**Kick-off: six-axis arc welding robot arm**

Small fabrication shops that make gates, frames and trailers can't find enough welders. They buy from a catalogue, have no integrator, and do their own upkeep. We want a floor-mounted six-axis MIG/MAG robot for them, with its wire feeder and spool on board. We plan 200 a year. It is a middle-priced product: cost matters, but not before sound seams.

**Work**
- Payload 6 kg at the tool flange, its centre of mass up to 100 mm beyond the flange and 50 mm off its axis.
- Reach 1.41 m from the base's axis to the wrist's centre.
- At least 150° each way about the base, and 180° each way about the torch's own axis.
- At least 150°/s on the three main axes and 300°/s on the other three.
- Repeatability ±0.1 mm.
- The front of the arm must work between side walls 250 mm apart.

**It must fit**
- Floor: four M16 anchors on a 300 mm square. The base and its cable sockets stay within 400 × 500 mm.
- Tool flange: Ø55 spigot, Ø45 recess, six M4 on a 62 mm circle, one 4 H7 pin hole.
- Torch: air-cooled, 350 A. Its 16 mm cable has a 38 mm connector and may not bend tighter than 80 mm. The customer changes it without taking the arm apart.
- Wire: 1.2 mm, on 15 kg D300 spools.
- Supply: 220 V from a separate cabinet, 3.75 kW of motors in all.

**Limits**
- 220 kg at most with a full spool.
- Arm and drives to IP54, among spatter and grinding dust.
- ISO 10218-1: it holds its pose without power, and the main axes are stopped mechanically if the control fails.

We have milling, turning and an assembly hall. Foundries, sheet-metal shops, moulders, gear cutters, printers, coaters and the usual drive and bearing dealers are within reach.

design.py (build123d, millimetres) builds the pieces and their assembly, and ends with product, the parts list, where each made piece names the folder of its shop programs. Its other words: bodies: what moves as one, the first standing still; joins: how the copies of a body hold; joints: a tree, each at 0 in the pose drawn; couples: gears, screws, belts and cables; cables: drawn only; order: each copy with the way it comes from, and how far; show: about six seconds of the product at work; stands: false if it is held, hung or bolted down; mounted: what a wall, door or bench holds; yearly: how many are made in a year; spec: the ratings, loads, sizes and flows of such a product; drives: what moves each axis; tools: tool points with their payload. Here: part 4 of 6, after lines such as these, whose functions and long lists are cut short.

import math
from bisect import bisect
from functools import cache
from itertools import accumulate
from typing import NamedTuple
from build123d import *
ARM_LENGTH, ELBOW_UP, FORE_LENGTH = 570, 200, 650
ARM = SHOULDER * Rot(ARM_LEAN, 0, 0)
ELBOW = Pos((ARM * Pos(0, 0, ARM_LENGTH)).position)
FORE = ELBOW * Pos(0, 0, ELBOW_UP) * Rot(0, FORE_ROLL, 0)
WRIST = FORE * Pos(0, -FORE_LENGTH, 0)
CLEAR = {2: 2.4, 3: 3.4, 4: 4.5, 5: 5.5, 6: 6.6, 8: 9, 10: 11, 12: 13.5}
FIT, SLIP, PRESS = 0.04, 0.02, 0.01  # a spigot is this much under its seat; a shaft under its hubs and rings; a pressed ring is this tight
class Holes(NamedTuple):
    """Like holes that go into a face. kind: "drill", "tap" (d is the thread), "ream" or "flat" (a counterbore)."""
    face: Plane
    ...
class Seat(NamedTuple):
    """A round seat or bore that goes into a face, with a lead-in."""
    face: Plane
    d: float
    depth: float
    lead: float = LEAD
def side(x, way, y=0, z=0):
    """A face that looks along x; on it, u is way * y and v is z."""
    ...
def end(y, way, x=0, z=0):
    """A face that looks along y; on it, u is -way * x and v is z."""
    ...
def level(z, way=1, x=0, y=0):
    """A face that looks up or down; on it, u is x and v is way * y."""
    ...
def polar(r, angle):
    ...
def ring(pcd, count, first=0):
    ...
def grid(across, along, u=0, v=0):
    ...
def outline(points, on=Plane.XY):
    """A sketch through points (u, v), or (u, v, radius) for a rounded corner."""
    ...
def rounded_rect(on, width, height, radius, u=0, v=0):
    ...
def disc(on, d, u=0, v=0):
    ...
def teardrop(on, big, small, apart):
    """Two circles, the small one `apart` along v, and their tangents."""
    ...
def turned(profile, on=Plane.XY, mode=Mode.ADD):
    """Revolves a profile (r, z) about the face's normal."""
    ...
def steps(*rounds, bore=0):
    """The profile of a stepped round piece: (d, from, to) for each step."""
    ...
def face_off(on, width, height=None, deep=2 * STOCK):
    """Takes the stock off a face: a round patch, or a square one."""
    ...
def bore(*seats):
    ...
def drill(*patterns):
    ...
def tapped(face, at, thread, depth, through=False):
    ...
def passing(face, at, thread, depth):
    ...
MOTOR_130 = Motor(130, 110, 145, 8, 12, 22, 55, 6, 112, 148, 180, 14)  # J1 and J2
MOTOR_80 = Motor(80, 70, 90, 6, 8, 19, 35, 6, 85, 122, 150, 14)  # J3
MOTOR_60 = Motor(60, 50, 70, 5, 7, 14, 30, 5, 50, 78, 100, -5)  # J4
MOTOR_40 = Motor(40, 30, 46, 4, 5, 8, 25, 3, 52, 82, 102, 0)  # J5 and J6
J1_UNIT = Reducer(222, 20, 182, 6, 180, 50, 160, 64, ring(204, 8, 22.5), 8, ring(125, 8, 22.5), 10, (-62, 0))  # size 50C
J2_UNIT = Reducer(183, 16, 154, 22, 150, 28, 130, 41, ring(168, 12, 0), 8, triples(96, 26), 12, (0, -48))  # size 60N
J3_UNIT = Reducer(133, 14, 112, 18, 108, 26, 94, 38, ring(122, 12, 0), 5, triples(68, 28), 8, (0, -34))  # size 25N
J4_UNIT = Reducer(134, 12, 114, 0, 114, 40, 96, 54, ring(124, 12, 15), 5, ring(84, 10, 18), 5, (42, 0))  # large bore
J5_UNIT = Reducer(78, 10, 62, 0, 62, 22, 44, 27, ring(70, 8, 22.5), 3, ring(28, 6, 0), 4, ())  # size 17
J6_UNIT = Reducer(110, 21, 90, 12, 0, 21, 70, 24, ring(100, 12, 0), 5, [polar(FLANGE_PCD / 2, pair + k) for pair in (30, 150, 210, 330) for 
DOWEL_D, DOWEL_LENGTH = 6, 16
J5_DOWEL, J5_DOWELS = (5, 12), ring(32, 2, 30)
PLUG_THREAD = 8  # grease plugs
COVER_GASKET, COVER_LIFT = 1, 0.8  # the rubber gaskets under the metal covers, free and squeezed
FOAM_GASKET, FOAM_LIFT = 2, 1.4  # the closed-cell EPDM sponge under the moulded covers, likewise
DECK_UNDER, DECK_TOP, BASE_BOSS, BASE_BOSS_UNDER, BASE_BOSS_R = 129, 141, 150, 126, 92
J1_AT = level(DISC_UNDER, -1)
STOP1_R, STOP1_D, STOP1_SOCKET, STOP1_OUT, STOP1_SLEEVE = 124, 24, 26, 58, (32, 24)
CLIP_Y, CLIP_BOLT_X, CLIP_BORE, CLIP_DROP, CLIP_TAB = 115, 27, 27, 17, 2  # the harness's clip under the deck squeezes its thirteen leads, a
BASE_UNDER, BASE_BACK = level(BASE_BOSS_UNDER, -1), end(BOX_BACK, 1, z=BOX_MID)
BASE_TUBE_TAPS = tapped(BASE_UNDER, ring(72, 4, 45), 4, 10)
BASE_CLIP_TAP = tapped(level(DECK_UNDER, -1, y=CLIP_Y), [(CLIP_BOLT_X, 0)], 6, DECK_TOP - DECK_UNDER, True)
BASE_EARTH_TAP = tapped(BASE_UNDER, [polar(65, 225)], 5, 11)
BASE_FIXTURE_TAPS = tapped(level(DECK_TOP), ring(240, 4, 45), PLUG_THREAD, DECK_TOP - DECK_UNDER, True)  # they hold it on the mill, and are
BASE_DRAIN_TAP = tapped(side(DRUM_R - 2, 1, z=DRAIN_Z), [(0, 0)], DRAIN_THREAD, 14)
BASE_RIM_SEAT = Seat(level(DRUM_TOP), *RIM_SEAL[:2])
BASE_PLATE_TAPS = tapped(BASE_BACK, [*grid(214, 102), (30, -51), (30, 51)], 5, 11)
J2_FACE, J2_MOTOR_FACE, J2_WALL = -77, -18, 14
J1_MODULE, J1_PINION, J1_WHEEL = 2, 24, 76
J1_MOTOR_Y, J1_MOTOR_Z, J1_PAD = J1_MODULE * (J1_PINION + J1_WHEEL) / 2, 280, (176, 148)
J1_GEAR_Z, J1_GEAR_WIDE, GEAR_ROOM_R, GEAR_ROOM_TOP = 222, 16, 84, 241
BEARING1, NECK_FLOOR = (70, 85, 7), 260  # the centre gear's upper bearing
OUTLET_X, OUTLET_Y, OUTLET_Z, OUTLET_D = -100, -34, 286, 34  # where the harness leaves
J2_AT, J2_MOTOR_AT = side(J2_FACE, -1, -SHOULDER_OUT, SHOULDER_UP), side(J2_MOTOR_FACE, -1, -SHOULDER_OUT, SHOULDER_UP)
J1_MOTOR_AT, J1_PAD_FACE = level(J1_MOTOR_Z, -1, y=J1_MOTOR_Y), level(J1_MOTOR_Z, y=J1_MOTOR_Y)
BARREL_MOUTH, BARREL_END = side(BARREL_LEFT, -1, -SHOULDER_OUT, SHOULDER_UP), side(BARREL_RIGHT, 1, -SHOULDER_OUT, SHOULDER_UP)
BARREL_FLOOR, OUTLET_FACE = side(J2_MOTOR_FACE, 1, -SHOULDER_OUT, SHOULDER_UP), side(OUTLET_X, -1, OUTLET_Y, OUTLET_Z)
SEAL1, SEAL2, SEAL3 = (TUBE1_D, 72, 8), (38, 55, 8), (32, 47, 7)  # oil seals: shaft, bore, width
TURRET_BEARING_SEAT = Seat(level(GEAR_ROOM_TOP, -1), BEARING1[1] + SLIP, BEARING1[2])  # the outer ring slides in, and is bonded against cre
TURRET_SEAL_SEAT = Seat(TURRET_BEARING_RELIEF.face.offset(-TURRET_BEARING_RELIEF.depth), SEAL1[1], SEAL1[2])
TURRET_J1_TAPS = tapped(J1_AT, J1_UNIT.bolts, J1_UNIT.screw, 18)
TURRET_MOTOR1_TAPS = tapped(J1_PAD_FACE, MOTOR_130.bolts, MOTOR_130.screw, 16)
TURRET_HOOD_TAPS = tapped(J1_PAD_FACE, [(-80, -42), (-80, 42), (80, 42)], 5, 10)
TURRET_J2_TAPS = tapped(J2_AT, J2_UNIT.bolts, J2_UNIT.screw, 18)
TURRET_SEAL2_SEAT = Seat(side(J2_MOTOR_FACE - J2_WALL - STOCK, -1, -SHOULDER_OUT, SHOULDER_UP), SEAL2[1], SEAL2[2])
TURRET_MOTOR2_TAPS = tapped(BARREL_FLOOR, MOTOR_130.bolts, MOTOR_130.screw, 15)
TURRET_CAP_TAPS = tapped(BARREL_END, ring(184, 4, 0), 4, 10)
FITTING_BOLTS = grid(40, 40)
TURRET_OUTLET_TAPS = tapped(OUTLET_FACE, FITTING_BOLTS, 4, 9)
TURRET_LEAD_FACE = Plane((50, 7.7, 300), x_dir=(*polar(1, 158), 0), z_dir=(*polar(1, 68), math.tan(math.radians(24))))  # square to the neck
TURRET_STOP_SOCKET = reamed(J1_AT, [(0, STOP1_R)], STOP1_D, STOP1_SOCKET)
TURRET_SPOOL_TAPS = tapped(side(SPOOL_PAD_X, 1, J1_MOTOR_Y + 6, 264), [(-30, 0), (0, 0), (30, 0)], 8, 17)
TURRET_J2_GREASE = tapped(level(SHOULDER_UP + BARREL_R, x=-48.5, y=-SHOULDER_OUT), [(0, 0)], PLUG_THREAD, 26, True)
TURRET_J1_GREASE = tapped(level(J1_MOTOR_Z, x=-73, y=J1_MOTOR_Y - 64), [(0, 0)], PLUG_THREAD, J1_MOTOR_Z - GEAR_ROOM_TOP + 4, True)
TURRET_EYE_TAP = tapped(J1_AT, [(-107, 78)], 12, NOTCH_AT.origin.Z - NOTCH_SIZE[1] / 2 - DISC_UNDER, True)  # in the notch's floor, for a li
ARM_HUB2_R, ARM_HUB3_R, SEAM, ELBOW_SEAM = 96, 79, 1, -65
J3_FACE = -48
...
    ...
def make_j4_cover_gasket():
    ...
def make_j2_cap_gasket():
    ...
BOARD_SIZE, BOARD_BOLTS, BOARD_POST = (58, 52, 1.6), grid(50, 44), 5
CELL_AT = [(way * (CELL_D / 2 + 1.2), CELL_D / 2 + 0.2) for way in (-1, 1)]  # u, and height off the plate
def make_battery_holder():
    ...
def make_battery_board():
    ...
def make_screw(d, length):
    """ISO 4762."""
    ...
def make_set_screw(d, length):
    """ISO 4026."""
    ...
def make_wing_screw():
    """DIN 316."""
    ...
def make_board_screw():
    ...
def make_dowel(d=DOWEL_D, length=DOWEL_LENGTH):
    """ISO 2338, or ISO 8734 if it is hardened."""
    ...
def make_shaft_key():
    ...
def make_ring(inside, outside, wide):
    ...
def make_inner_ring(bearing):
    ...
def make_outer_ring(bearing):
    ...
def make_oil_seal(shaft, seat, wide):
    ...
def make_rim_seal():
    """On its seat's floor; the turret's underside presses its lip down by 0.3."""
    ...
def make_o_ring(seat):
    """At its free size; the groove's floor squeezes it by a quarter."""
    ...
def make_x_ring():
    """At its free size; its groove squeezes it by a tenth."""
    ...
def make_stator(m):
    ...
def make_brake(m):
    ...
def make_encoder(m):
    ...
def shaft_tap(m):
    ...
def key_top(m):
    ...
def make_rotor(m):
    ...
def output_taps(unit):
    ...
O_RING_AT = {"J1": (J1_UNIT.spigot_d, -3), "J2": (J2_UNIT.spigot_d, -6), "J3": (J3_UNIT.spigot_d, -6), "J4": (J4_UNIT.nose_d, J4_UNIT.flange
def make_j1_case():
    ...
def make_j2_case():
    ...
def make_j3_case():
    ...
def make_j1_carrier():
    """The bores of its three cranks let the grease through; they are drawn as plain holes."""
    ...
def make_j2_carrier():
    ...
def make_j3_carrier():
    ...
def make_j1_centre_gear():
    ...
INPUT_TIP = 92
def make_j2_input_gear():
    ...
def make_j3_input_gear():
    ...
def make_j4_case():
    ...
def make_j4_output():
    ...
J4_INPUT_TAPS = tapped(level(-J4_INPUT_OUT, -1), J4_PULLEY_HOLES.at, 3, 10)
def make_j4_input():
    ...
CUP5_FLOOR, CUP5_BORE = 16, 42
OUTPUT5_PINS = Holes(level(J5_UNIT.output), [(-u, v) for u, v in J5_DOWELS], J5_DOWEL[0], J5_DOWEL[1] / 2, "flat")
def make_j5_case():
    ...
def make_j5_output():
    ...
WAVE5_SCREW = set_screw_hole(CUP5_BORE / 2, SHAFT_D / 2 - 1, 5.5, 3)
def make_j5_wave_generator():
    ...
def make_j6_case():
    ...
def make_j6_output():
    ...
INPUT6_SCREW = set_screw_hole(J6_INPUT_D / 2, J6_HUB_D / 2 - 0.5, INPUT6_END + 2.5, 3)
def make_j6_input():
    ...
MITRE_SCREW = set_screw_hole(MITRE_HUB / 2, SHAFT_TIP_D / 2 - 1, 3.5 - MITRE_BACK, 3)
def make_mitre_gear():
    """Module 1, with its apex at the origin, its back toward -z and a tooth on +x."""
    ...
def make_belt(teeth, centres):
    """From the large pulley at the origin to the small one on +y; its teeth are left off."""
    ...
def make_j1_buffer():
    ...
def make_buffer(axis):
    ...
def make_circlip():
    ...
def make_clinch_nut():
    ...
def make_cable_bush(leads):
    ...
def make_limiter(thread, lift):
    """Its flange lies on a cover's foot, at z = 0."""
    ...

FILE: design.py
def make_harness_clip():
    """A rubber-lined P-clip that hangs under z = 0."""
    with BuildPart() as clip:
        turned(steps((CLIP_BORE + 6, -10, 10), bore=CLIP_BORE), end(0, 1, z=-CLIP_DROP))
        extrude(outline(grid(CLIP_BOLT_X + 14, 20, CLIP_BOLT_X / 2 + 3)), -CLIP_TAB)
        drill(passing(Plane.XY, BASE_CLIP_TAP.at, BASE_CLIP_TAP.d, CLIP_TAB))
    return clip.part


LUG_THICK, LUG_BARREL = 1, (5.5, 18)  # the earth wire's ring terminal; its barrel's d and end


def make_earth_lug():
    d, far = LUG_BARREL
    with BuildPart() as lug:
        extrude(teardrop(Plane.XY, 5, 2.5, -8), LUG_THICK)
        turned(steps((d, 7, far)), end(0, -1, z=d / 2 + 0.1))
        drill(passing(level(LUG_THICK), [(0, 0)], BASE_EARTH_TAP.d, LUG_THICK))
    return lug.part


FITTING_FLANGE, FITTING_LONG, CONDUIT_D = 5, 42, 38


def flanged_fitting(flange, bolts):
    with BuildPart() as fitting:
        extrude(flange, FITTING_FLANGE)
        turned(steps((43, 0, 22), (46, 22, 26), (44, 26, FITTING_LONG - 4), (46, FITTING_LONG - 4, FITTING_LONG)))
        turned(steps((OUTLET_D, 0, 8), (CONDUIT_D + 1, 8, FITTING_LONG)), mode=Mode.SUBTRACT)
        drill(passing(level(FITTING_FLANGE), bolts, 4, FITTING_FLANGE))
    return fitting.part


def make_conduit_fitting():
    return flanged_fitting(rounded_rect(Plane.XY, 52, 52, 6), FITTING_BOLTS)


def make_elbow_fitting():
    return flanged_fitting(disc(Plane.XY, ROUND_FITTING_D), ROUND_FITTING_BOLTS)


def make_cell():
    return round_piece(steps((CELL_D, 0, CELL_LONG - 1.5), (7, CELL_LONG - 1.5, CELL_LONG)))


PLUG_FLANGE = 4


def base_socket(s):
    """A bulkhead housing with its insert and two latches."""
    half = s.cutout / 2
    with BuildPart() as socket:
        extrude(rounded_rect(Plane.XY, 43, s.bolts_apart + 10, 4), PLUG_FLANGE)
        extrude(rounded_rect(Plane.XY, 41, s.cutout + 11, 5), 28)
        extrude(rounded_rect(level(10), 33, s.cutout + 2, 3), 18, mode=Mode.SUBTRACT)
        extrude(rounded_rect(level(-14), 27, s.cutout - 6, 2), 36)
        for way in (-1, 1):
            extrude(outline([(way * (half + out), z) for out, z in ((3, 14), (11, 20), (13, 40), (9, 40), (3, 26))], side(0, 1)), 10, both=True)
        rows = range(-10 * (s.cutout // 25), 10 * (s.cutout // 25) + 1, 10)
        drill(passing(level(PLUG_FLANGE), grid(32, s.bolts_apart), 4, PLUG_FLANGE), Holes(level(22), [(u, v) for v in rows for u in (-7, 0, 7)], 3, 8, "flat"))
    return socket.part


def make_power_socket():
    return base_socket(POWER_SOCKET)


def make_signal_socket():
    return base_socket(SIGNAL_SOCKET)


WRIST_PLUG_LONG, GLAND_THREAD = {"power": 34, "encoder": 28}, 9


def make_wrist_connector(kind):
    """A keyed panel socket with its plug in it."""
    long = WRIST_PLUG_LONG[kind]
    with BuildPart() as connector:
        turned(steps((16, -ELBOW_SOCKET_TAPS.depth, 8), (20, 8, 20), (16, 20, long)))
        extrude(outline(ring(22, 6, 30)), 3)
    return connector.part


@cache
def make_gland(d, bore_):
    """Its thread points to -z."""
    with BuildPart() as gland:
        turned([(0, -GLAND_THREAD), (d / 2, -GLAND_THREAD), (d / 2, 4), (d / 2 + 2, 4), (d / 2 + 2, 20, 4), (0, 20)])
        extrude(outline(ring(d + 7, 6, 30)), 4)
        turned(steps((bore_, -GLAND_THREAD, 20)), mode=Mode.SUBTRACT)
    return gland.part


@cache
def make_gland_nut(d):
    with BuildPart() as nut:
        extrude(outline(ring(d + 7, 6, 30)), 4)
        bore(Seat(level(4), d, 4, 0))
    return nut.part


@cache
def make_grommet(d, wall=TRAY_THICK):
    return round_piece(steps((d + 2, -1.5, 0), (d, 0, wall), (d + 6, wall, wall + 2.5), bore=d - 4))


DRIVE_FOOT, ROLL_Y = 8, (140, 190)

def make_feeder_drive():
    """A four-roll drive with its geared motor, gas valve and torch socket; the wire runs on the J4 axis."""
    floor = TRAY_FLOOR + TRAY_THICK
    with BuildPart() as drive:
        extrude(rounded_rect(level(floor), 126, 150, 8, -29, 165), DRIVE_FOOT)
        extrude(rounded_rect(side(-22, 1), 112, 156, 10, 165, floor + 78), 12)
        for y in ROLL_Y:
            for z in (ELBOW_UP - 15.5, ELBOW_UP + 15.5):
                turned(steps((36, -10, -4), (30, -4, 6), (12, 6, 12)), side(0, 1, y, z))
            turned(steps((8, 250, 262), (18, 262, 286)), level(0, x=-16, y=y))
        turned(steps((84, 22, 56), (66, 56, 146)), side(0, -1, 165, 160))
        extrude(rounded_rect(end(FEEDER_Y[0] + 6, 1, -5, ELBOW_UP), 34, 34, 4), 46)
        extrude(rounded_rect(end(218, 1, -5, ELBOW_UP), 30, 22, 4), 36)
        drill(passing(level(floor + DRIVE_FOOT), DRIVE_BOLTS, 6, DRIVE_FOOT))
    return drive.part


SPOOL_GAP, SPOOL_COVER_D, SPOOL_BARREL = SPOOL_X - SPOOL_ARM_X - SPOOL_PLATE, SPOOL_D + 34, 210
SPINDLE_TAPS = tapped(level(0, -1), [(u, -v) for u, v in SPOOL_BOLTS], 8, 13, True)


SPOOL_END, SPOOL_NUT = SPOOL_GAP + SPOOL_WIDE, (48, 8)  # the nut's thread and length
SPINDLE_LONG = SPOOL_END + SPOOL_NUT[1] + 6
SPINDLE_END_TAP = tapped(level(SPINDLE_LONG), [(0, 0)], 8, 14)


def make_spool_spindle():
    return round_piece(steps((76, 0, 13), (40, 13, SPOOL_GAP - 4), (20, SPOOL_GAP - 4, SPINDLE_LONG - 5), (36, SPINDLE_LONG - 5, SPINDLE_LONG)), SPINDLE_TAPS, SPINDLE_END_TAP)


def make_spool_hub():
    return round_piece(steps((84, SPOOL_GAP - 3.95, SPOOL_GAP), (SPOOL_BORE - 0.2, SPOOL_GAP, SPOOL_END - 1), (SPOOL_NUT[0], SPOOL_END - 1, SPINDLE_LONG - 5.05), bore=20.1))


def make_spool_nut():
    with BuildPart() as nut:
        extrude(outline([(*p, 4) for p in ring(76, 8)]), SPOOL_NUT[1])
        bore(Seat(level(SPOOL_NUT[1]), *SPOOL_NUT, 0))
    return nut.part


def make_spool_reel():
    with BuildPart() as reel:
        turned(steps((SPOOL_D, 0, 4), (SPOOL_BARREL, 4, SPOOL_WIDE - 4), (SPOOL_D, SPOOL_WIDE - 4, SPOOL_WIDE), bore=SPOOL_BORE))
    return reel.part


def make_spool_wire():
    return make_ring(SPOOL_BARREL, SPOOL_D - 14, SPOOL_WIDE - 8)


def make_spool_cover():
    r, top = SPOOL_COVER_D / 2, SPINDLE_LONG + 2
    with BuildPart() as cover:
        turned([(r, 12), (r - 3, top, 12), (CLEAR[8] / 2, top), (CLEAR[8] / 2, top - 2), (r - 5, top - 2, 10), (r - 2, 12)])
        extrude(rounded_rect(end(40, 1, SPOOL_D / 2 - 2, SPOOL_GAP + SPOOL_WIDE / 2), 24, 70, 6), 60, mode=Mode.SUBTRACT)
    return cover.part


def make_liner_coupling():
    with BuildPart() as coupling:
        turned(steps((GUIDE_HOLE, -SPOOL_PLATE - 10, 0), (19, 0, 30), (22, 30, 48), (16, 48, 62)))
        extrude(outline(ring(25, 6)), 6)
        turned(steps((4, -SPOOL_PLATE - 10, 62)), mode=Mode.SUBTRACT)
    return coupling.part


def make_liner_nut():
    with BuildPart() as nut:
        extrude(outline(ring(24 / math.cos(math.radians(30)), 6)), 8)
        bore(Seat(level(8), GUIDE_HOLE, 8, 0))
    return nut.part


# The torch, in the wrist's frame: connector, nut, clamped body, shock sensor, bellows, neck, tip holder and nozzle.
WIRE_WAY = 5
SENSOR_BOX, SENSOR_LID = (22, 34, -299), 1.5  # wide, high, z; its lid's thickness
SENSOR_TAPS = tapped(end(-27, -1, z=SENSOR_BOX[2]), grid(SENSOR_BOX[0] - 6, SENSOR_BOX[1] - 6), 2, 7)
NECK_END = Plane((0, NECK_RADIUS * (1 - math.cos(math.radians(NECK_ANGLE))), NECK_BEND_Z - NECK_RADIUS * math.sin(math.radians(NECK_ANGLE))), x_dir=(1, 0, 0), z_dir=(0, *polar(1, NECK_ANGLE - 90)))


NUT_TAP = tapped(end(-13, -1, z=-206), [(0, 0)], 4, 8)
NECK_NUT_TAP = tapped(Plane((*polar(14, 235), -362), z_dir=(*polar(1, 235), 0)), [(0, 0)], 4, 8)
CLIPS = [(38, -322), (28, -348)]  # hose clips on the bellows: bore, z


def make_torch_connector():
    return round_piece(steps((37, -192, -168), (34, -168, -166), (38, -166, -163), (33, -163, -161), bore=WIRE_WAY))


def make_torch_nut():
    with BuildPart() as nut:
        turned(steps((27, -215, -199), (16, -199, -192), bore=WIRE_WAY))
        face_off(NUT_TAP.face, 8)
        drill(NUT_TAP)
    return nut.part


def make_torch_body():
    """Its jacket insulates the welding circuit from the clamp; the pin in the saddle clocks it."""
    socket = Holes(end(TORCH_D / 2, 1, z=sum(CLAMP_Z) / 2), [(0, 0)], TORCH_DOWEL[0] + SLIP, 4, "flat")
    return round_piece(steps((38, -265, CLAMP_Z[0] - 3), (TORCH_D, CLAMP_Z[0] - 3, CLAMP_Z[1] + 3), (38, CLAMP_Z[1] + 3, -215), bore=WIRE_WAY), socket)


def make_torch_ring():
    return make_ring(WIRE_WAY, 42, 15)


def make_shock_sensor():
    wide, high, _ = SENSOR_BOX
    with BuildPart() as sensor:
        turned(steps((40, -318, -280), bore=WIRE_WAY))
        extrude(rounded_rect(SENSOR_TAPS.face.offset(-SENSOR_LID), wide, high, 2), -13.5)
        extrude(rounded_rect(SENSOR_TAPS.face, wide - 1, high - 1, 1.5), -SENSOR_LID)
        drill(SENSOR_TAPS)
    return sensor.part


def make_torch_bellows():
    return round_piece([(WIRE_WAY / 2, -353), (14, -353), (14, -343), (18, -339, 1.5), (15, -335, 1), (19.5, -331, 1.5), (17, -328), (19, -327), (19, -318), (WIRE_WAY / 2, -318)])


def make_hose_clip(d):
    with BuildPart() as clip:
        turned(steps((d + 1.2, -3, 3), bore=d))
        turned(steps((6, -7, 5), (7, 5, 8)), side(0, 1, -d / 2 - 3.2))
    return clip.part


def make_neck_nut():
    with BuildPart() as nut:
        turned(steps((29, -372, -353), bore=WIRE_WAY))
        face_off(NECK_NUT_TAP.face, 8)
        drill(NECK_NUT_TAP)
    return nut.part


def make_torch_neck():
    with BuildPart() as neck:
        turned(steps((NECK_D, NECK_BEND_Z, -372), bore=WIRE_WAY))
        revolve(disc(level(NECK_BEND_Z), NECK_D) - disc(level(NECK_BEND_Z), WIRE_WAY), Axis((0, NECK_RADIUS, NECK_BEND_Z), (1, 0, 0)), NECK_ANGLE)
        turned(steps((NECK_D, 0, 24), bore=WIRE_WAY), NECK_END)
    return neck.part


def make_tip_holder():
    return round_piece(steps((20, 24, 50), (10, 50, 84), (6, 84, 106), bore=1.2))


def make_nozzle():
    return round_piece([(5, 50), (10.5, 50), (10.5, 68), (10, 69), (10, 92), (8.5, 108), (7, 108), (8.5, 92), (8.5, 58), (5, 58)])


def make_sensor_plug():
    with BuildPart() as plug:
        extrude(rounded_rect(Plane.XY, 7, 6, 1), 40)
        extrude(rounded_rect(level(10), 9.5, 8, 1), 18)
    return plug.part


# ================================================================ Where the drives lie
WORLD, FLIP = Location(), Rot(180, 0, 0)
J1, J2, J3, J4, J5, J6 = Location(J1_AT), Location(J2_AT), ELBOW * Location(J3_AT), ELBOW * Location(J4_AT), FORE * Location(J5_AT), WRIST * Location(J6_AT)
J2_OUT, J3_OUT = ARM * Location(side(J2_FACE, -1)), ARM * Location(side(J3_FACE, -1, z=ARM_LENGTH))
J4_OUT, HUB4_AT = FORE * Location(end(J4_BACK, -1)), FORE * Location(end(HUB4_BACK, -1))
M1, M2, M3, M4 = Location(J1_MOTOR_AT), Location(J2_MOTOR_AT) * Rot(0, 0, -90), ELBOW * Location(J3_MOTOR_AT), ELBOW * Location(J4_MOTOR_AT)
M5, M6 = FORE * Location(J5_MOTOR_AT), FORE * Location(J6_MOTOR_AT)
M4_BODY, M5_BODY = M4 * Rot(0, 0, 90), M5 * Rot(0, 0, 180)  # their sockets look up and to the rear
PINION1_AT = Pos(0, J1_MOTOR_Y, J1_GEAR_Z - 1) * Rot(0, 0, 180 / J1_PINION)
PULLEY4_AT, PULLEY4_MOTOR_AT = J4 * Pos(0, 0, -J4_INPUT_OUT - J4_PULLEY_LONG), M4 * Pos(0, 0, 6.5)
BELT_MID, PULLEY_END = PULLEY_FLANGE + PULLEY_FACE / 2, BELT_INNER + PULLEY_LONG
PULLEY5_MOTOR_AT, PULLEY6_MOTOR_AT = (m * Pos(0, 0, BELT_INNER - PULLEY_FLANGE - WRIST_MOTOR_X) for m in (M5, M6))
PULLEY5_AT = FORE * Location(side(-PULLEY_END, 1, -FORE_LENGTH))
SHAFT5_AT = FORE * Location(side(J5_SHAFT.length - SHAFT_END, 1, -FORE_LENGTH)) * FLIP
CROSS = FORE * Location(side(0, 1, -FORE_LENGTH)) * Rot(0, 0, 180 / MITRE_TEETH)
PULLEY6_AT, CROSS_MITRE_AT = CROSS * Pos(0, 0, PULLEY_END) * FLIP, CROSS * Pos(0, 0, J6_SHAFT_X) * FLIP
CARTRIDGE_AT, UPRIGHT = FORE * Location(side(FORE_HALF, -1, -FORE_LENGTH)), WRIST * Pos(J6_SHAFT_X, 0, 0)
PINION6_AT, WHEEL6_AT, INPUT6_AT = UPRIGHT * Pos(0, 0, PINION6_LOW), WRIST * Pos(0, 0, WHEEL6_LOW) * Rot(0, 0, 180 / J6_WHEEL), J6 * Rot(0, 0, -180 / J6_WHEEL)
CROSS_SHAFT_AT, UPRIGHT_SHAFT_AT = CROSS * Pos(0, 0, SHAFT_END - CROSS_SHAFT.length), UPRIGHT * Pos(0, 0, MITRE_BORE - MITRE_BACK) * FLIP
KEYS = [at * Location(spec.key_floor(z)) for at, spec in ((SHAFT5_AT, J5_SHAFT), (CROSS_SHAFT_AT, CROSS_SHAFT), (UPRIGHT_SHAFT_AT, UPRIGHT_SHAFT)) for z in spec.keys]
SHAFT_SEALS = [at * Pos(0, 0, mouth - SHAFT_SEAL[2] - 1) for at, mouth in ((J5, CAP5_FLOOR), (CARTRIDGE_AT, CARTRIDGE_LONG))]
DOWELS = [*(at * Pos(*unit.dowel, unit.output) for at, unit in ((J1, J1_UNIT), (J2_OUT, J2_UNIT), (J3_OUT, J3_UNIT), (J4_OUT, J4_UNIT))), FORE * FORE_DOWEL.places()[0]]
STOP1_AT, TUBE4_AT, COLLAR_AT = TURRET_STOP_SOCKET.places()[0], FORE * Location(end(FORE_BACK + 3, 1)), FORE * Location(end(FORE_FLOOR, -1))
BEARINGS_688 = [J5 * Pos(0, 0, -CAP5_HUB), J5 * Pos(0, 0, CAP5_FLOOR), CARTRIDGE_AT]
BEARINGS_698 = [UPRIGHT * Pos(0, 0, -MITRE_BACK - BEARING_698[2]), UPRIGHT * Pos(0, 0, -MITRE_BACK - SPACER6[2] - 2 * BEARING_698[2]), CROSS * Pos(0, 0, J6_SHAFT_X + MITRE_BACK)]
BEARING4_AT, BEARING5_AT = ELBOW * Location(ELBOW_NOSE.offset(-ELBOW_BEARING_SEAT.depth)), CARTRIDGE_AT * Pos(0, 0, CARTRIDGE_NECK + SEAM)
PANEL = Location(BASE_BACK.offset(GASKET_FITTED))
HOLDER = PANEL * Pos(*HOLDER_AT) * FLIP
BOARD = HOLDER * Pos(0, 0, HOLDER_SIZE[2] + BOARD_POST)
SIDE_PLATE, FEEDER, SPOOL = ELBOW * Location(ELBOW_SIDE.offset(COVER_LIFT)), ELBOW * Pos(0, 0, FEEDER_PAD_Z), Location(SPOOL_AT)
COVERS = [FORE * Location(side(way * (FORE_HALF + COVER_LIFT), way)) for way in (-1, 1)]
COVER4, CAP2, HOOD1 = ELBOW * Location(ELBOW_REAR.offset(FOAM_LIFT)), Location(BARREL_END.offset(FOAM_LIFT)), Location(J1_PAD_FACE)
HATCH = FORE * Location(HATCH_AT)
SENSOR_PLUG = WRIST * Location(Plane((-105, -15, -252), x_dir=(0, 1, 0), z_dir=(9, 0, -19)))
BUSHES = [Location(TURRET_LEAD_FACE), ELBOW * ELBOW_CHIN_HOLE.places()[0] * Rot(0, 0, 90), FORE * Pos(*FORE_LEAD_HOLE, MOTOR_BAY[2])]
EARTH_LUGS = [BASE_EARTH_TAP.places()[0], ELBOW * ELBOW_EARTH_TAP.places()[0] * Rot(0, 0, 200), FORE * FORE_EARTH_TAP.places()[0]]
WRIST_CONNECTORS = {kind: ELBOW * at for kind, at in zip(WRIST_PLUG_LONG, ELBOW_SOCKET_TAPS.places())}
FRONT_PORTS, REAR_PORTS = ([ELBOW * Location(end(y, way, x, z)) for x, z, _ in TRAY_PORTS[wall]] for wall, y, way in zip(TRAY_PORTS, FEEDER_Y, (-1, 1)))  # on the tray's outside
SENSOR_GLANDS, TRAY_INSIDE = [FRONT_PORTS[1], SIDE_PLATE * SIDE_GLAND.places()[0]], Pos(0, 0, -TRAY_THICK)


def stop_at(axis, unit_at, unit):
    return unit_at * Pos(0, 0, unit.flange) * Rot(0, 0, STOP_ANGLE[axis])


def dowels_in(frame, holes):
    """On the floors of their holes, looking out."""
    return [frame * place for place in holes.places(-holes.depth)]


def buffers_at(axis, track):
    step = math.degrees((BUFFER[axis][0] + 0.1) / track.radius)
    return [ARM * Location(track.face) * Pos(*polar(track.radius, track.start + angle), -track.depth) for angle in (0, step, track.sweep - step, track.sweep)]


def seated(seat):
    """On a seat's floor, looking out of it."""
    return Location(seat.face.offset(-seat.depth))


def wrist_belt_at(way, centres):
    return FORE * Location(side(way * (PULLEY_END - BELT_MID), 1, -FORE_LENGTH)) * Rot(0, 0, math.degrees(math.asin(WRIST_MOTOR_Z / centres)) - 90)


def o_ring_at(axis, unit_at):
    return unit_at * Pos(0, 0, O_RING_AT[axis][1])


# ================================================================ Screws
# Class 12.9, with thread-locker; those of plastic pieces go in dry, since it cracks them. The carriers' screws get the reducer maker's torque, and bear on iron or on steel rings.
# Those that bear on aluminium or on a limiter, or are screwed into aluminium, get M3 1, M4 2.2, M5 4.5, M6 8 and M8 20 Nm, which is under 210 MPa below their heads.
# Grease plugs, and the faces that shut a grease room, go in with liquid gasket.
class Screws(NamedTuple):
    body: str
    d: int
    length: int
    places: list
    standard: str = "ISO4762"


def into(body, frame, taps, grip, length, standard="ISO4762"):
    """Screws in a pattern of holes, with their heads `grip` above its face."""
    return Screws(body, taps.d, length, [frame * p for p in taps.places(grip)], standard)


def case_screws(body, frame, axis, taps, unit, length):
    """A reducer's screws; the longer ones pass through the stop block."""
    longer = taps.at[STOP_BOLT[axis]:STOP_BOLT[axis] + STOP_SCREWS]
    return {f"{axis} case screw": into(body, frame, taps._replace(at=[p for p in taps.at if p not in longer]), unit.flange, length),
            f"{axis} stop screw": into(body, frame, taps._replace(at=longer), unit.flange + STOP_HIGH, length + STOP_HIGH)}


def set_screw(body, frame, hole, tip, length):
    """A set screw whose tip bears at this radius."""
    return into(body, frame, hole, tip + length - hole.face.origin.X, length, "ISO4026")


def grease_plug(body, frame, hole, sunk=0):
    return into(body, frame, hole, -sunk, 8, "ISO4026")


ON_KEY, ON_TIP_KEY = (d / 2 - KEY_SEAT + SHAFT_KEY for d in (SHAFT_D, SHAFT_TIP_D))  # the keys carry the torque; the set screws only keep the hubs in place
SCREWS = {
    "Harness clip screw": into("base", WORLD, BASE_CLIP_TAP, CLIP_TAB, 12),
    "Earth screw": into("base", WORLD, BASE_EARTH_TAP, LUG_THICK, 8),
    "Deck plug": grease_plug("base", WORLD, BASE_FIXTURE_TAPS),
    "J1 drain plug": into("base", WORLD, BASE_DRAIN_TAP, -1, 10, "ISO4026"),
    "J1 carrier screw": into("base", WORLD, output_taps(J1_UNIT)._replace(face=BASE_UNDER), 0, 40),
    "J1 tube screw": into("base", WORLD, BASE_TUBE_TAPS, TUBE1_FLANGE[1], 12),
    "Connector plate screw": into("base", WORLD, BASE_PLATE_TAPS, GASKET_FITTED + PLATE_THICK, 14),
    "Socket screw": into("base", PANEL, PANEL_TAPS._replace(at=PANEL_TAPS.at[:-2]), PLUG_FLANGE, 8),
    "Holder screw": into("base", PANEL, PANEL_TAPS._replace(face=level(0, -1), at=HOLDER_BOLTS), SHELL_FOOT, 8),
    "J1 case screw": into("turret", WORLD, TURRET_J1_TAPS, J1_UNIT.flange, 35),
    "Blanking screw": Screws("turret", TURRET_EYE_TAP.d, 12, [at * FLIP for at in TURRET_EYE_TAP.places(-TURRET_EYE_TAP.depth)]),
    "J1 motor screw": into("turret", WORLD, TURRET_MOTOR1_TAPS, MOTOR_130.flange, 25),
    "J1 pinion screw": set_screw("J1 rotor", PINION1_AT, PINION1_SCREW, key_top(MOTOR_130), 6),
    "J1 hood screw": into("turret", WORLD, TURRET_HOOD_TAPS, SHELL_FOOT + LIMITER_FLANGE, 12),
    "J1 grease plug": grease_plug("turret", WORLD, TURRET_J1_GREASE),
    **case_screws("turret", WORLD, "J2", TURRET_J2_TAPS, J2_UNIT, 30),
    "J2 motor screw": into("turret", WORLD, TURRET_MOTOR2_TAPS, MOTOR_130.flange, 25),
    "J2 gear screw": into("J2 rotor", M2, shaft_tap(MOTOR_130), INPUT_TIP - MOTOR_130.shaft_length, 50),
    "J2 cap screw": into("turret", WORLD, TURRET_CAP_TAPS, FOAM_LIFT + SHELL_FOOT + LIMITER_FLANGE, 14),
    "J2 grease plug": grease_plug("turret", WORLD, TURRET_J2_GREASE, 1.5),
    "Turret fitting screw": into("turret", WORLD, TURRET_OUTLET_TAPS, FITTING_FLANGE, 12),
    "Spool bracket screw": into("turret", WORLD, TURRET_SPOOL_TAPS, SPOOL_PLATE, 20),
    "Spindle screw": into("turret", SPOOL, SPINDLE_TAPS, SPOOL_PLATE, 20),
    "Spool cover screw": into("turret", SPOOL, SPINDLE_END_TAP, 2, 12),
    "J2 carrier screw": into("lower arm", J2_OUT, output_taps(J2_UNIT), ARM_BOLTS2.depth + BOLT_RING["J2"][2], 45),
    "J3 carrier screw": into("lower arm", J3_OUT, output_taps(J3_UNIT), ARM_BOLTS3.depth + BOLT_RING["J3"][2], 35),
    "J2 drain plug": grease_plug("lower arm", J2_OUT * Pos(0, 0, J2_UNIT.output), plate_taps([(0, 0)], PLUG_THREAD, ARM_BOLTS2.depth)),
    "J3 drain plug": grease_plug("lower arm", J3_OUT * Pos(0, 0, J3_UNIT.output), plate_taps([(0, 0)], PLUG_THREAD, ARM_BOLTS3.depth)),
    **case_screws("elbow", ELBOW, "J3", ELBOW_J3_TAPS, J3_UNIT, 25),
    "J3 motor screw": into("elbow", ELBOW, ELBOW_MOTOR3_TAPS, MOTOR_80.flange, 20),
    "J3 gear screw": into("J3 rotor", M3, shaft_tap(MOTOR_80), INPUT_TIP - MOTOR_80.shaft_length, 70),
    "J3 grease plug": grease_plug("elbow", ELBOW, ELBOW_GREASE, 1.5),
    "Elbow plug": grease_plug("elbow", ELBOW, ELBOW_FIXTURE_TAPS),
    "J4 case screw": into("elbow", ELBOW, ELBOW_J4_TAPS, J4_UNIT.flange, 25),
    "J4 motor screw": into("elbow", M4 * FLIP, J4_PLATE_TAPS._replace(face=Plane.XY), MOTOR_60.flange, 12),
    "J4 plate screw": into("elbow", ELBOW, ELBOW_MOTOR4_TAPS, J4_PLATE_THICK, 16),
    "J4 pulley screw": into("J4 input", J4, J4_INPUT_TAPS, J4_PULLEY_LONG, 30),
    "J4 pulley set screw": set_screw("J4 rotor", PULLEY4_MOTOR_AT, J4_SMALL.screw, key_top(MOTOR_60), 10),
    "J4 cover screw": into("elbow", ELBOW, ELBOW_COVER_TAPS, FOAM_LIFT + SHELL_FOOT + LIMITER_FLANGE, 14),
    "Elbow earth screw": into("elbow", ELBOW, ELBOW_EARTH_TAP, LUG_THICK, 10),
    "Side plate screw": into("elbow", ELBOW, ELBOW_SIDE_TAPS, SIDE_THICK + COVER_LIFT, 12),
    "Elbow fitting screw": into("elbow", SIDE_PLATE, SIDE_TAPS, FITTING_FLANGE, 10),
    "Feeder bracket screw": into("elbow", ELBOW, ELBOW_FEEDER_TAPS, BRACKET_THICK, 25),
    "Feeder drive screw": into("elbow", FEEDER, FEEDER_TAPS, TRAY_THICK + DRIVE_FOOT, 18),
    **{f"{name} hood screw": into("elbow", ELBOW, holes._replace(d=4), HOOD_THICK, 6) for name, holes in zip(("Left", "Right"), TRAY_NUT_HOLES)},
    "Top hood screw": into("elbow", ELBOW, LIP_NUT_HOLES._replace(d=4, at=[p for k, p in enumerate(LIP_NUT_HOLES.at) if k != WING_SCREW]), HOOD_THICK, 6),
    "J4 hub screw": into("forearm", J4_OUT, output_taps(J4_UNIT), HUB4_GRIP, 35),
    "Forearm screw": into("forearm", HUB4_AT, HUB4_TAPS, FORE_BOLTS.depth, 30),

    "Collar screw": into("forearm", COLLAR_AT, FORE_COLLAR_TAPS._replace(face=Plane.XY, at=COLLAR_BOLTS), COLLAR_FLANGE[1], 12),
    "Hatch screw": into("forearm", FORE, FORE_HATCH_TAPS, HATCH_THICK + COVER_LIFT, 12),
    "Forearm earth screw": into("forearm", FORE, FORE_EARTH_TAP, LUG_THICK, 8),
    "J5 case screw": into("forearm", FORE, FORE_J5_TAPS, J5_UNIT.flange + CAP5_FLANGE, 25),
    "Cartridge screw": into("forearm", FORE, FORE_CARTRIDGE_TAPS, CARTRIDGE_HOLES.depth, 14),
    **{f"{axis} motor screw": into("forearm", m * FLIP, WRIST_PLATE_TAPS._replace(face=Plane.XY), MOTOR_40.flange, 10) for axis, m in (("J5", M5), ("J6", M6))},
    **{f"{axis} plate screw": into("forearm", FORE, taps, PLATE_THICK, 12) for axis, taps in zip(("J5", "J6"), FORE_PLATE_TAPS)},
    **{f"{name} cover screw": into("forearm", FORE, FORE_COVER_TAPS[way], COVER_FLANGE + COVER_LIFT, 14) for name, way in (("Near", -1), ("Far", 1))},
    **{f"{axis} motor pulley screw": set_screw(f"{axis} rotor", at, MOTOR_PULLEY.screw, key_top(MOTOR_40), 8) for axis, at in (("J5", PULLEY5_MOTOR_AT), ("J6", PULLEY6_MOTOR_AT))},
    "J5 pulley screw": set_screw("J5 input", PULLEY5_AT, WRIST_PULLEY.screw, ON_KEY, 8),
    "J6 pulley screw": set_screw("J6 cross shaft", PULLEY6_AT, J6_PULLEY.screw, ON_KEY, 8),
    "Wave generator screw": set_screw("J5 input", J5, WAVE5_SCREW, ON_KEY, 8),
    "Cross mitre screw": set_screw("J6 cross shaft", CROSS_MITRE_AT, MITRE_SCREW, ON_TIP_KEY, 3),
    "Upright mitre screw": set_screw("J6 upright shaft", UPRIGHT, MITRE_SCREW, ON_TIP_KEY, 3),
    "J6 pinion screw": into("J6 upright shaft", UPRIGHT_SHAFT_AT, *UPRIGHT_SHAFT.end_taps, PINION6_WASHER[2], 8),
    "J6 gear screw": set_screw("J6 input", INPUT6_AT, INPUT6_SCREW, WHEEL6_FLAT.origin.X, 3),
    "J5 output screw": into("wrist", WRIST, WRIST_J5_TAPS, J5_UNIT.output - CUP5_FLOOR, 20),
    "Spacer screw": set_screw("wrist", WRIST, WRIST_LOCK_TAP, J6_SHAFT_X + SPACER6[0] / 2, 4),
    "J6 case screw": into("wrist", WRIST, WRIST_J6_TAPS, J6_UNIT.flange, 35),
    "Flange screw": into("flange", J6, output_taps(J6_UNIT), FLANGE_HOLES.depth - FLANGE_WELLS.depth, 10),
    "Adapter screw": into("flange", WRIST, FLANGE_TAPS._replace(face=ADAPTER_WELLS.face), -ADAPTER_WELLS.depth, 12),
    "Torch bracket screw": into("flange", WRIST, ADAPTER_TAPS, BRACKET_TOP - BRACKET_UNDER - 1, 20),
    "Torch clamp screw": into("flange", WRIST, BRACKET_TAPS, CLAMP_GAP - CLAMP_FRONT - CLAMP_WELLS.depth, 25),
    "Torch nut screw": into("flange", WRIST, NUT_TAP, 0, 6),
    "Sensor lid screw": into("flange", WRIST, SENSOR_TAPS, 0, 5),
    "Neck nut screw": into("flange", WRIST, NECK_NUT_TAP, 0, 6),
}


def screws(name):
    s = SCREWS[name]
    return [p * (make_screw if s.standard == "ISO4762" else make_set_screw)(s.d, s.length) for p in s.places]


if __name__ == "__main__":
    assembly = Compound(children=[
        WORLD * make_base(),  # Base-1
        Pos(0, CLIP_Y, DECK_UNDER) * make_harness_clip(),  # Harness clip-1
        *[at * make_earth_lug() for at in EARTH_LUGS],  # Earth lug
        seated(BASE_RIM_SEAT) * make_rim_seal(),  # Rim seal-1
        Pos(0, 0, BASE_BOSS_UNDER) * make_j1_guard_tube(),  # J1 guard tube-1
        Location(BASE_BACK) * make_connector_gasket(),  # Connector gasket-1
        PANEL * make_connector_plate(),  # Connector plate-1
        PANEL * Pos(POWER_SOCKET.u, 0, PLATE_THICK) * make_power_socket(),  # Power socket-1
        PANEL * Pos(SIGNAL_SOCKET.u, 0, PLATE_THICK) * make_signal_socket(),  # Signal socket-1
        HOLDER * make_battery_holder(),  # Battery holder-1
        *[HOLDER * Location(end(-CELL_LONG / 2, 1, u, h)) * make_cell() for u, h in CELL_AT],  # Encoder cell
        BOARD * make_battery_board(),  # Battery board-1
        *[BOARD * Pos(*p, BOARD_SIZE[2]) * make_board_screw() for p in BOARD_BOLTS],  # Board screw
        J1 * make_j1_carrier(),  # J1 reducer carrier-1
        J1 * make_j1_case(),  # J1 reducer case-1
        J1 * make_j1_centre_gear(),  # J1 reducer centre gear-1
        o_ring_at("J1", J1) * make_o_ring(J1_UNIT.spigot_d),  # J1 O-ring-1
        seated(TURRET_BEARING_SEAT) * make_outer_ring(BEARING1),  # J1 bearing outer ring-1
        seated(TURRET_BEARING_SEAT) * make_inner_ring(BEARING1),  # J1 bearing inner ring-1
        STOP1_AT * make_j1_stop_pin(),  # J1 stop pin-1
        STOP1_AT * Pos(0, 0, STOP1_OUT - STOP1_SLEEVE[1] - 1) * make_j1_buffer(),  # J1 buffer-1
        *[at * Pos(0, 0, -DOWEL_LENGTH / 2) * make_dowel() for at in DOWELS],  # Dowel
        WORLD * make_turret(),  # Turret-1
        *[at * make_cable_bush(2) for at in BUSHES[:2]],  # Cable bush
        BUSHES[2] * make_cable_bush(4),  # Wrist cable bush-1
        seated(TURRET_SEAL_SEAT) * make_oil_seal(*SEAL1),  # J1 oil seal-1
        *[at * make_stator(MOTOR_130) for at in (M1, M2)],  # Main motor stator
        *[at * make_brake(MOTOR_130) for at in (M1, M2)],  # Main motor brake
        *[at * make_encoder(MOTOR_130) for at in (M1, M2)],  # Main motor encoder
        *[at * make_rotor(MOTOR_130) for at in (M1 * Rot(0, 0, -180 / J1_PINION), M2)],  # Main motor rotor
        PINION1_AT * make_j1_pinion(),  # J1 pinion-1
        HOOD1 * make_j1_motor_hood(),  # J1 motor hood-1
        *[HOOD1 * at * make_limiter(5, 0) for at in limiter_holes(TURRET_HOOD_TAPS).places()],  # Hood limiter
        *[cover * at * make_limiter(4, FOAM_LIFT) for cover, taps in ((CAP2, TURRET_CAP_TAPS), (COVER4, ELBOW_COVER_TAPS)) for at in limiter_holes(taps).places()],  # Cover limiter
        J2 * make_j2_case(),  # J2 reducer case-1
        J2_OUT * make_j2_carrier(),  # J2 reducer carrier-1
        M2 * make_j2_input_gear(),  # J2 reducer input gear-1
        o_ring_at("J2", J2) * make_o_ring(J2_UNIT.spigot_d),  # J2 O-ring-1
        seated(TURRET_SEAL2_SEAT) * make_oil_seal(*SEAL2),  # J2 oil seal-1
        stop_at("J2", J2, J2_UNIT) * make_j2_stop_block(),  # J2 stop block-1
        *[at * make_dowel(*STOP_DOWEL["J2"]) for at in dowels_in(WORLD, TURRET_J2_PINS)],  # J2 stop dowel
        Location(BARREL_END) * make_j2_cap_gasket(),  # J2 cap gasket-1
        CAP2 * make_j2_motor_cap(),  # J2 motor cap-1
        Location(OUTLET_FACE) * make_conduit_fitting(),  # Conduit fitting-1
        WORLD * make_spool_bracket(),  # Spool bracket-1
        SPOOL * make_spool_spindle(),  # Spool spindle-1
        SPOOL * make_spool_hub(),  # Spool hub-1
        SPOOL * Pos(0, 0, SPOOL_GAP) * make_spool_reel(),  # Spool reel-1
        SPOOL * Pos(0, 0, SPOOL_GAP + 4) * make_spool_wire(),  # Spool wire-1
        SPOOL * Pos(0, 0, SPOOL_END) * make_spool_nut(),  # Spool nut-1
        SPOOL * make_spool_cover(),  # Spool cover-1
        Pos(GUIDE_AT) * make_liner_coupling(),  # Liner coupling-1
        Pos(GUIDE_AT) * Pos(0, 0, -SPOOL_PLATE - 8) * make_liner_nut(),  # Liner nut-1
        ARM * make_lower_arm(),  # Lower arm-1
        *[at * make_buffer("J2") for at in buffers_at("J2", ARM_TRACK2)],  # J2 buffer
        *[at * make_buffer("J3") for at in buffers_at("J3", ARM_TRACK3)],  # J3 buffer
        ARM * Location(ARM_BOLTS2.face) * make_j2_bolt_ring(),  # J2 bolt ring-1
        ARM * Location(ARM_BOLTS3.face) * make_j3_bolt_ring(),  # J3 bolt ring-1
        J3_OUT * make_j3_carrier(),  # J3 reducer carrier-1
        J3 * make_j3_case(),  # J3 reducer case-1
        M3 * make_j3_input_gear(),  # J3 reducer input gear-1
        o_ring_at("J3", J3) * make_o_ring(J3_UNIT.spigot_d),  # J3 O-ring-1
        ELBOW * seated(ELBOW_SEAL3_SEAT) * make_oil_seal(*SEAL3),  # J3 oil seal-1
        stop_at("J3", J3, J3_UNIT) * make_j3_stop_block(),  # J3 stop block-1
        *[at * make_dowel(*STOP_DOWEL["J3"]) for at in dowels_in(ELBOW, ELBOW_J3_PINS)[:2]],  # J3 stop dowel
        *[at * make_dowel(*CASE_DOWEL) for at in dowels_in(ELBOW, ELBOW_J3_PINS)[2:]],  # J3 case dowel
        ELBOW * make_elbow(),  # Elbow-1
        M3 * make_stator(MOTOR_80),  # J3 motor stator-1
        M3 * make_brake(MOTOR_80),  # J3 motor brake-1
        M3 * make_encoder(MOTOR_80),  # J3 motor encoder-1
        M3 * make_rotor(MOTOR_80),  # J3 motor rotor-1
        J4 * make_j4_case(),  # J4 reducer case-1
        J4 * make_j4_input(),  # J4 reducer wave generator-1
        J4_OUT * make_j4_output(),  # J4 reducer output-1
        o_ring_at("J4", J4) * make_o_ring(J4_UNIT.nose_d),  # J4 O-ring-1
        BEARING4_AT * make_outer_ring(BEARING4),  # J4 bearing outer ring-1
        BEARING4_AT * make_inner_ring(BEARING4),  # J4 bearing inner ring-1
        ELBOW * Location(ELBOW_NOSE) * FLIP * make_oil_seal(*SEAL4),  # J4 oil seal-1
        PULLEY4_AT * make_j4_pulley(),  # J4 pulley-1
        M4_BODY * make_stator(MOTOR_60),  # J4 motor stator-1
        M4_BODY * make_brake(MOTOR_60),  # J4 motor brake-1
        M4_BODY * make_encoder(MOTOR_60),  # J4 motor encoder-1
        M4 * make_rotor(MOTOR_60),  # J4 motor rotor-1
        M4 * make_j4_motor_plate(),  # J4 motor plate-1
        PULLEY4_MOTOR_AT * make_j4_motor_pulley(),  # J4 motor pulley-1
        PULLEY4_AT * Pos(0, 0, BELT_MID) * Rot(0, 0, J4_MOTOR_ANGLE - 90) * make_belt(J4_TEETH, J4_CENTRES),  # J4 belt-1
        ELBOW * Location(ELBOW_REAR) * make_j4_cover_gasket(),  # J4 cover gasket-1
        COVER4 * make_j4_belt_cover(),  # J4 belt cover-1
        COVER4 * Pos(0, 0, BELT_COVER_HIGH - SHELL) * make_grommet(WIPER_D, SHELL),  # J4 wiper-1
        WRIST_CONNECTORS["power"] * make_wrist_connector("power"),  # Wrist power connector-1
        WRIST_CONNECTORS["encoder"] * make_wrist_connector("encoder"),  # Wrist encoder connector-1
        ELBOW * Location(ELBOW_SIDE) * make_side_plate_gasket(),  # Side plate gasket-1
        SIDE_PLATE * make_elbow_side_plate(),  # Elbow side plate-1
        SIDE_PLATE * Pos(*SIDE_FITTING, SIDE_THICK) * make_elbow_fitting(),  # Elbow fitting-1
        FEEDER * make_feeder_bracket(),  # Feeder bracket-1
        ELBOW * make_feeder_tray(),  # Feeder tray-1
        REAR_PORTS[0] * TRAY_INSIDE * make_grommet(TRAY_PORTS["rear"][0][2]),  # Liner grommet-1
        REAR_PORTS[1] * make_gland(20, 14),  # Welding cable gland-1
        *[at * make_gland(20, 8) for at in REAR_PORTS[2:]],  # Supply gland
        *[at * TRAY_INSIDE * FLIP * make_gland_nut(20) for at in REAR_PORTS[1:]],  # Large gland nut
        *[at * make_gland(16, 5) for at in SENSOR_GLANDS],  # Sensor gland
        SENSOR_GLANDS[0] * TRAY_INSIDE * FLIP * make_gland_nut(16),  # Small gland nut-1
        FRONT_PORTS[0] * TRAY_INSIDE * make_grommet(TRAY_PORTS["front"][0][2]),  # Torch cable grommet-1
        *[ELBOW * at * FLIP * make_clinch_nut() for holes in (*TRAY_NUT_HOLES, LIP_NUT_HOLES) for at in holes.places(-TRAY_THICK)],  # Clinch nut
        ELBOW * make_feeder_drive(),  # Feeder drive-1
        ELBOW * make_feeder_hood(),  # Feeder hood-1
        ELBOW * LIP_NUT_HOLES.places(HOOD_THICK)[WING_SCREW] * make_wing_screw(),  # Wing screw-1
        HUB4_AT * make_j4_hub(),  # J4 hub-1
        TUBE4_AT * make_j4_guard_tube(),  # J4 guard tube-1
        COLLAR_AT * make_j4_collar(),  # J4 collar-1
        COLLAR_AT * Pos(0, 0, COLLAR_FLANGE[1] - SLEEVE4_LONG) * make_j4_sleeve(),  # J4 sleeve-1
        FORE * make_forearm(),  # Forearm-1
        *[FORE * Location(side(x, 1)) * make_belt_cover_gasket() for x in (-FORE_HALF - COVER_GASKET, FORE_HALF)],  # Belt cover gasket
        HATCH * make_hatch_gasket(),  # Hatch gasket-1
        HATCH * Pos(0, 0, COVER_LIFT) * make_motor_hatch(),  # Motor hatch-1
        COVERS[0] * make_near_cover(),  # Near belt cover-1
        COVERS[1] * make_far_cover(),  # Far belt cover-1
        *[at * make_stator(MOTOR_40) for at in (M5_BODY, M6)],  # Wrist motor stator
        *[at * make_brake(MOTOR_40) for at in (M5_BODY, M6)],  # Wrist motor brake
        *[at * make_encoder(MOTOR_40) for at in (M5_BODY, M6)],  # Wrist motor encoder
        *[at * make_rotor(MOTOR_40) for at in (M5, M6)],  # Wrist motor rotor
        *[at * make_wrist_motor_plate() for at in (M5, M6)],  # Wrist motor plate
        *[at * make_motor_pulley() for at in (PULLEY5_MOTOR_AT, PULLEY6_MOTOR_AT)],  # Motor pulley
        PULLEY5_AT * make_wrist_pulley(),  # Wrist pulley-1
        PULLEY6_AT * make_j6_pulley(),  # J6 pulley-1
        wrist_belt_at(-1, J5_CENTRES) * make_belt(J5_TEETH, J5_CENTRES),  # J5 belt-1
        wrist_belt_at(1, J6_CENTRES) * make_belt(J6_TEETH, J6_CENTRES),  # J6 belt-1
        J5 * make_j5_case(),  # J5 reducer case-1
        J5 * make_j5_output(),  # J5 reducer output-1
        *[at * make_dowel(*J5_DOWEL) for at in dowels_in(J5, OUTPUT5_PINS)],  # J5 dowel
        J5 * make_j5_wave_generator(),  # J5 reducer wave generator-1
        o_ring_at("J5", J5) * make_o_ring(J5_UNIT.nose_d),  # J5 O-ring-1
        J5 * make_j5_input_cap(),  # J5 input cap-1
        SHAFT5_AT * make_j5_shaft(),  # J5 shaft-1
        *[at * make_shaft_key() for at in KEYS],  # Shaft key
        *[at * make_oil_seal(*SHAFT_SEAL) for at in SHAFT_SEALS],  # Shaft oil seal
        *[at * make_outer_ring(BEARING_688) for at in BEARINGS_688],  # Shaft bearing outer ring
        *[at * make_inner_ring(BEARING_688) for at in BEARINGS_688],  # Shaft bearing inner ring
        CARTRIDGE_AT * make_j6_cartridge(),  # J6 cartridge-1
        CROSS_SHAFT_AT * make_j6_cross_shaft(),  # J6 cross shaft-1
        *[at * make_mitre_gear() for at in (CROSS_MITRE_AT, UPRIGHT)],  # Mitre gear
        WRIST * Location(CIRCLIP_FACE) * make_circlip(),  # Circlip-1
        BEARING5_AT * make_outer_ring(BEARING5),  # J5 bearing outer ring-1
        BEARING5_AT * make_inner_ring(BEARING5),  # J5 bearing inner ring-1
        WRIST * make_wrist(),  # Wrist-1
        UPRIGHT_SHAFT_AT * make_j6_upright_shaft(),  # J6 upright shaft-1
        *[at * make_outer_ring(BEARING_698) for at in BEARINGS_698],  # Gear bearing outer ring
        *[at * make_inner_ring(BEARING_698) for at in BEARINGS_698],  # Gear bearing inner ring
        BEARINGS_698[1] * Pos(0, 0, BEARING_698[2]) * make_j6_bearing_spacer(),  # J6 bearing spacer-1
        PINION6_AT * make_j6_pinion(),  # J6 pinion-1

        PINION6_AT * FLIP * make_ring(*PINION6_WASHER),  # Pinion washer-1
        WHEEL6_AT * make_j6_gear(),  # J6 gear-1
        J6 * make_j6_case(),  # J6 reducer case-1
        INPUT6_AT * make_j6_input(),  # J6 reducer wave generator-1
        J6 * make_j6_output(),  # J6 reducer output-1
        o_ring_at("J6", J6) * make_o_ring(J6_UNIT.spigot_d),  # J6 O-ring-1
        WRIST * Location(X_GROOVE_FACE.offset(-X_GROOVE[1] / 2)) * make_x_ring(),  # J6 oil seal-1
        J6 * Pos(*J6_UNIT.dowel, J6_UNIT.output - FLANGE_DOWEL[1] / 2) * make_dowel(*FLANGE_DOWEL),  # Flange dowel-1
        WRIST * BRACKET_DOWEL.places(-BRACKET_DOWEL.depth)[0] * make_dowel(*TOOL_DOWEL),  # Tool dowel-1
        WRIST * SADDLE_DOWEL.places(-SADDLE_DOWEL.depth)[0] * make_dowel(*TORCH_DOWEL),  # Torch dowel-1
        WRIST * make_tool_flange(),  # Tool flange-1
        WRIST * make_torch_adapter(),  # Torch adapter-1
        WRIST * make_torch_bracket(),  # Torch bracket-1
        WRIST * Pos(0, 0, CLAMP_Z[0] - 2) * make_torch_clamp(),  # Torch clamp-1
        WRIST * make_torch_connector(),  # Torch connector-1
        WRIST * make_torch_nut(),  # Torch nut-1
        WRIST * make_torch_body(),  # Torch body-1
        WRIST * Pos(0, 0, -280) * make_torch_ring(),  # Torch ring-1
        WRIST * make_shock_sensor(),  # Shock sensor-1
        WRIST * make_torch_bellows(),  # Torch bellows-1
        WRIST * Pos(0, 0, CLIPS[0][1]) * make_hose_clip(CLIPS[0][0]),  # Large hose clip-1
        WRIST * Pos(0, 0, CLIPS[1][1]) * make_hose_clip(CLIPS[1][0]),  # Small hose clip-1
        SENSOR_PLUG * make_sensor_plug(),  # Sensor plug-1
        WRIST * make_neck_nut(),  # Neck nut-1
        WRIST * make_torch_neck(),  # Torch neck-1
        WRIST * Location(NECK_END) * make_tip_holder(),  # Tip holder-1
        WRIST * Location(NECK_END) * make_nozzle(),  # Nozzle-1
        *screws("Harness clip screw"),  # Harness clip screw
        *screws("Earth screw"),  # Earth screw
        *screws("Deck plug"),  # Deck plug
        *screws("J1 drain plug"),  # J1 drain plug
        *screws("J1 carrier screw"),  # J1 carrier screw
        *screws("J1 tube screw"),  # J1 tube screw
        *screws("Connector plate screw"),  # Connector plate screw
        *screws("Socket screw"),  # Socket screw
        *screws("Holder screw"),  # Holder screw
        *screws("J1 case screw"),  # J1 case screw
        *screws("Blanking screw"),  # Blanking screw
        *screws("J1 motor screw"),  # J1 motor screw
        *screws("J1 pinion screw"),  # J1 pinion screw
        *screws("J1 hood screw"),  # J1 hood screw
        *screws("J1 grease plug"),  # J1 grease plug
        *screws("J2 case screw"),  # J2 case screw
        *screws("J2 stop screw"),  # J2 stop screw
        *screws("J2 motor screw"),  # J2 motor screw
        *screws("J2 gear screw"),  # J2 gear screw
        *screws("J2 cap screw"),  # J2 cap screw
        *screws("J2 grease plug"),  # J2 grease plug
        *screws("Turret fitting screw"),  # Turret fitting screw
        *screws("Spool bracket screw"),  # Spool bracket screw
        *screws("Spindle screw"),  # Spindle screw
        *screws("Spool cover screw"),  # Spool cover screw
        *screws("J2 carrier screw"),  # J2 carrier screw
        *screws("J3 carrier screw"),  # J3 carrier screw
        *screws("J2 drain plug"),  # J2 drain plug
        *screws("J3 drain plug"),  # J3 drain plug
        *screws("J3 case screw"),  # J3 case screw
        *screws("J3 stop screw"),  # J3 stop screw
        *screws("J3 motor screw"),  # J3 motor screw
        *screws("J3 gear screw"),  # J3 gear screw
        *screws("J3 grease plug"),  # J3 grease plug
        *screws("Elbow plug"),  # Elbow plug
        *screws("J4 case screw"),  # J4 case screw
        *screws("J4 motor screw"),  # J4 motor screw
        *screws("J4 plate screw"),  # J4 plate screw
        *screws("J4 pulley screw"),  # J4 pulley screw
        *screws("J4 pulley set screw"),  # J4 pulley set screw
        *screws("J4 cover screw"),  # J4 cover screw
        *screws("Elbow earth screw"),  # Elbow earth screw
        *screws("Side plate screw"),  # Side plate screw
        *screws("Elbow fitting screw"),  # Elbow fitting screw
        *screws("Feeder bracket screw"),  # Feeder bracket screw
        *screws("Feeder drive screw"),  # Feeder drive screw
        *screws("Left hood screw"),  # Left hood screw
        *screws("Right hood screw"),  # Right hood screw
        *screws("Top hood screw"),  # Top hood screw
        *screws("J4 hub screw"),  # J4 hub screw
        *screws("Forearm screw"),  # Forearm screw
        *screws("Collar screw"),  # Collar screw
        *screws("Hatch screw"),  # Hatch screw
        *screws("Forearm earth screw"),  # Forearm earth screw
        *screws("J5 case screw"),  # J5 case screw
        *screws("Cartridge screw"),  # Cartridge screw
        *screws("J5 motor screw"),  # J5 motor screw
        *screws("J6 motor screw"),  # J6 motor screw
        *screws("J5 plate screw"),  # J5 plate screw
        *screws("J6 plate screw"),  # J6 plate screw
        *screws("Near cover screw"),  # Near cover screw
        *screws("Far cover screw"),  # Far cover screw
        *screws("J5 motor pulley screw"),  # J5 motor pulley screw
        *screws("J6 motor pulley screw"),  # J6 motor pulley screw
        *screws("J5 pulley screw"),  # J5 pulley screw
        *screws("J6 pulley screw"),  # J6 pulley screw
        *screws("Wave generator screw"),  # Wave generator screw
        *screws("Cross mitre screw"),  # Cross mitre screw
        *screws("Upright mitre screw"),  # Upright mitre screw
        *screws("J6 pinion screw"),  # J6 pinion screw
        *screws("J6 gear screw"),  # J6 gear screw
        *screws("J5 output screw"),  # J5 output screw
        *screws("Spacer screw"),  # Spacer screw
        *screws("J6 case screw"),  # J6 case screw
        *screws("Flange screw"),  # Flange screw
        *screws("Adapter screw"),  # Adapter screw
        *screws("Torch bracket screw"),  # Torch bracket screw
        *screws("Torch clamp screw"),  # Torch clamp screw
        *screws("Torch nut screw"),  # Torch nut screw
        *screws("Sensor lid screw"),  # Sensor lid screw
        *screws("Neck nut screw"),  # Neck nut screw
    ])


# ================================================================ The product
RED, BLACK, STEEL, BRIGHT, DARK = "#e8401f paint", "black paint", "steel", "aluminium", "blackened steel"
# The foundry delivers the A356 links in T6: solution-treated at 540 C, quenched, and aged 6 hours at 155 C before they are machined.
CAST_ALLOY, BAR_ALLOY, GEAR_STEEL, SHEET_STEEL = "aluminium A356", "aluminium 6061-T6", "case-hardening steel 16MnCr5", "mild steel S235"
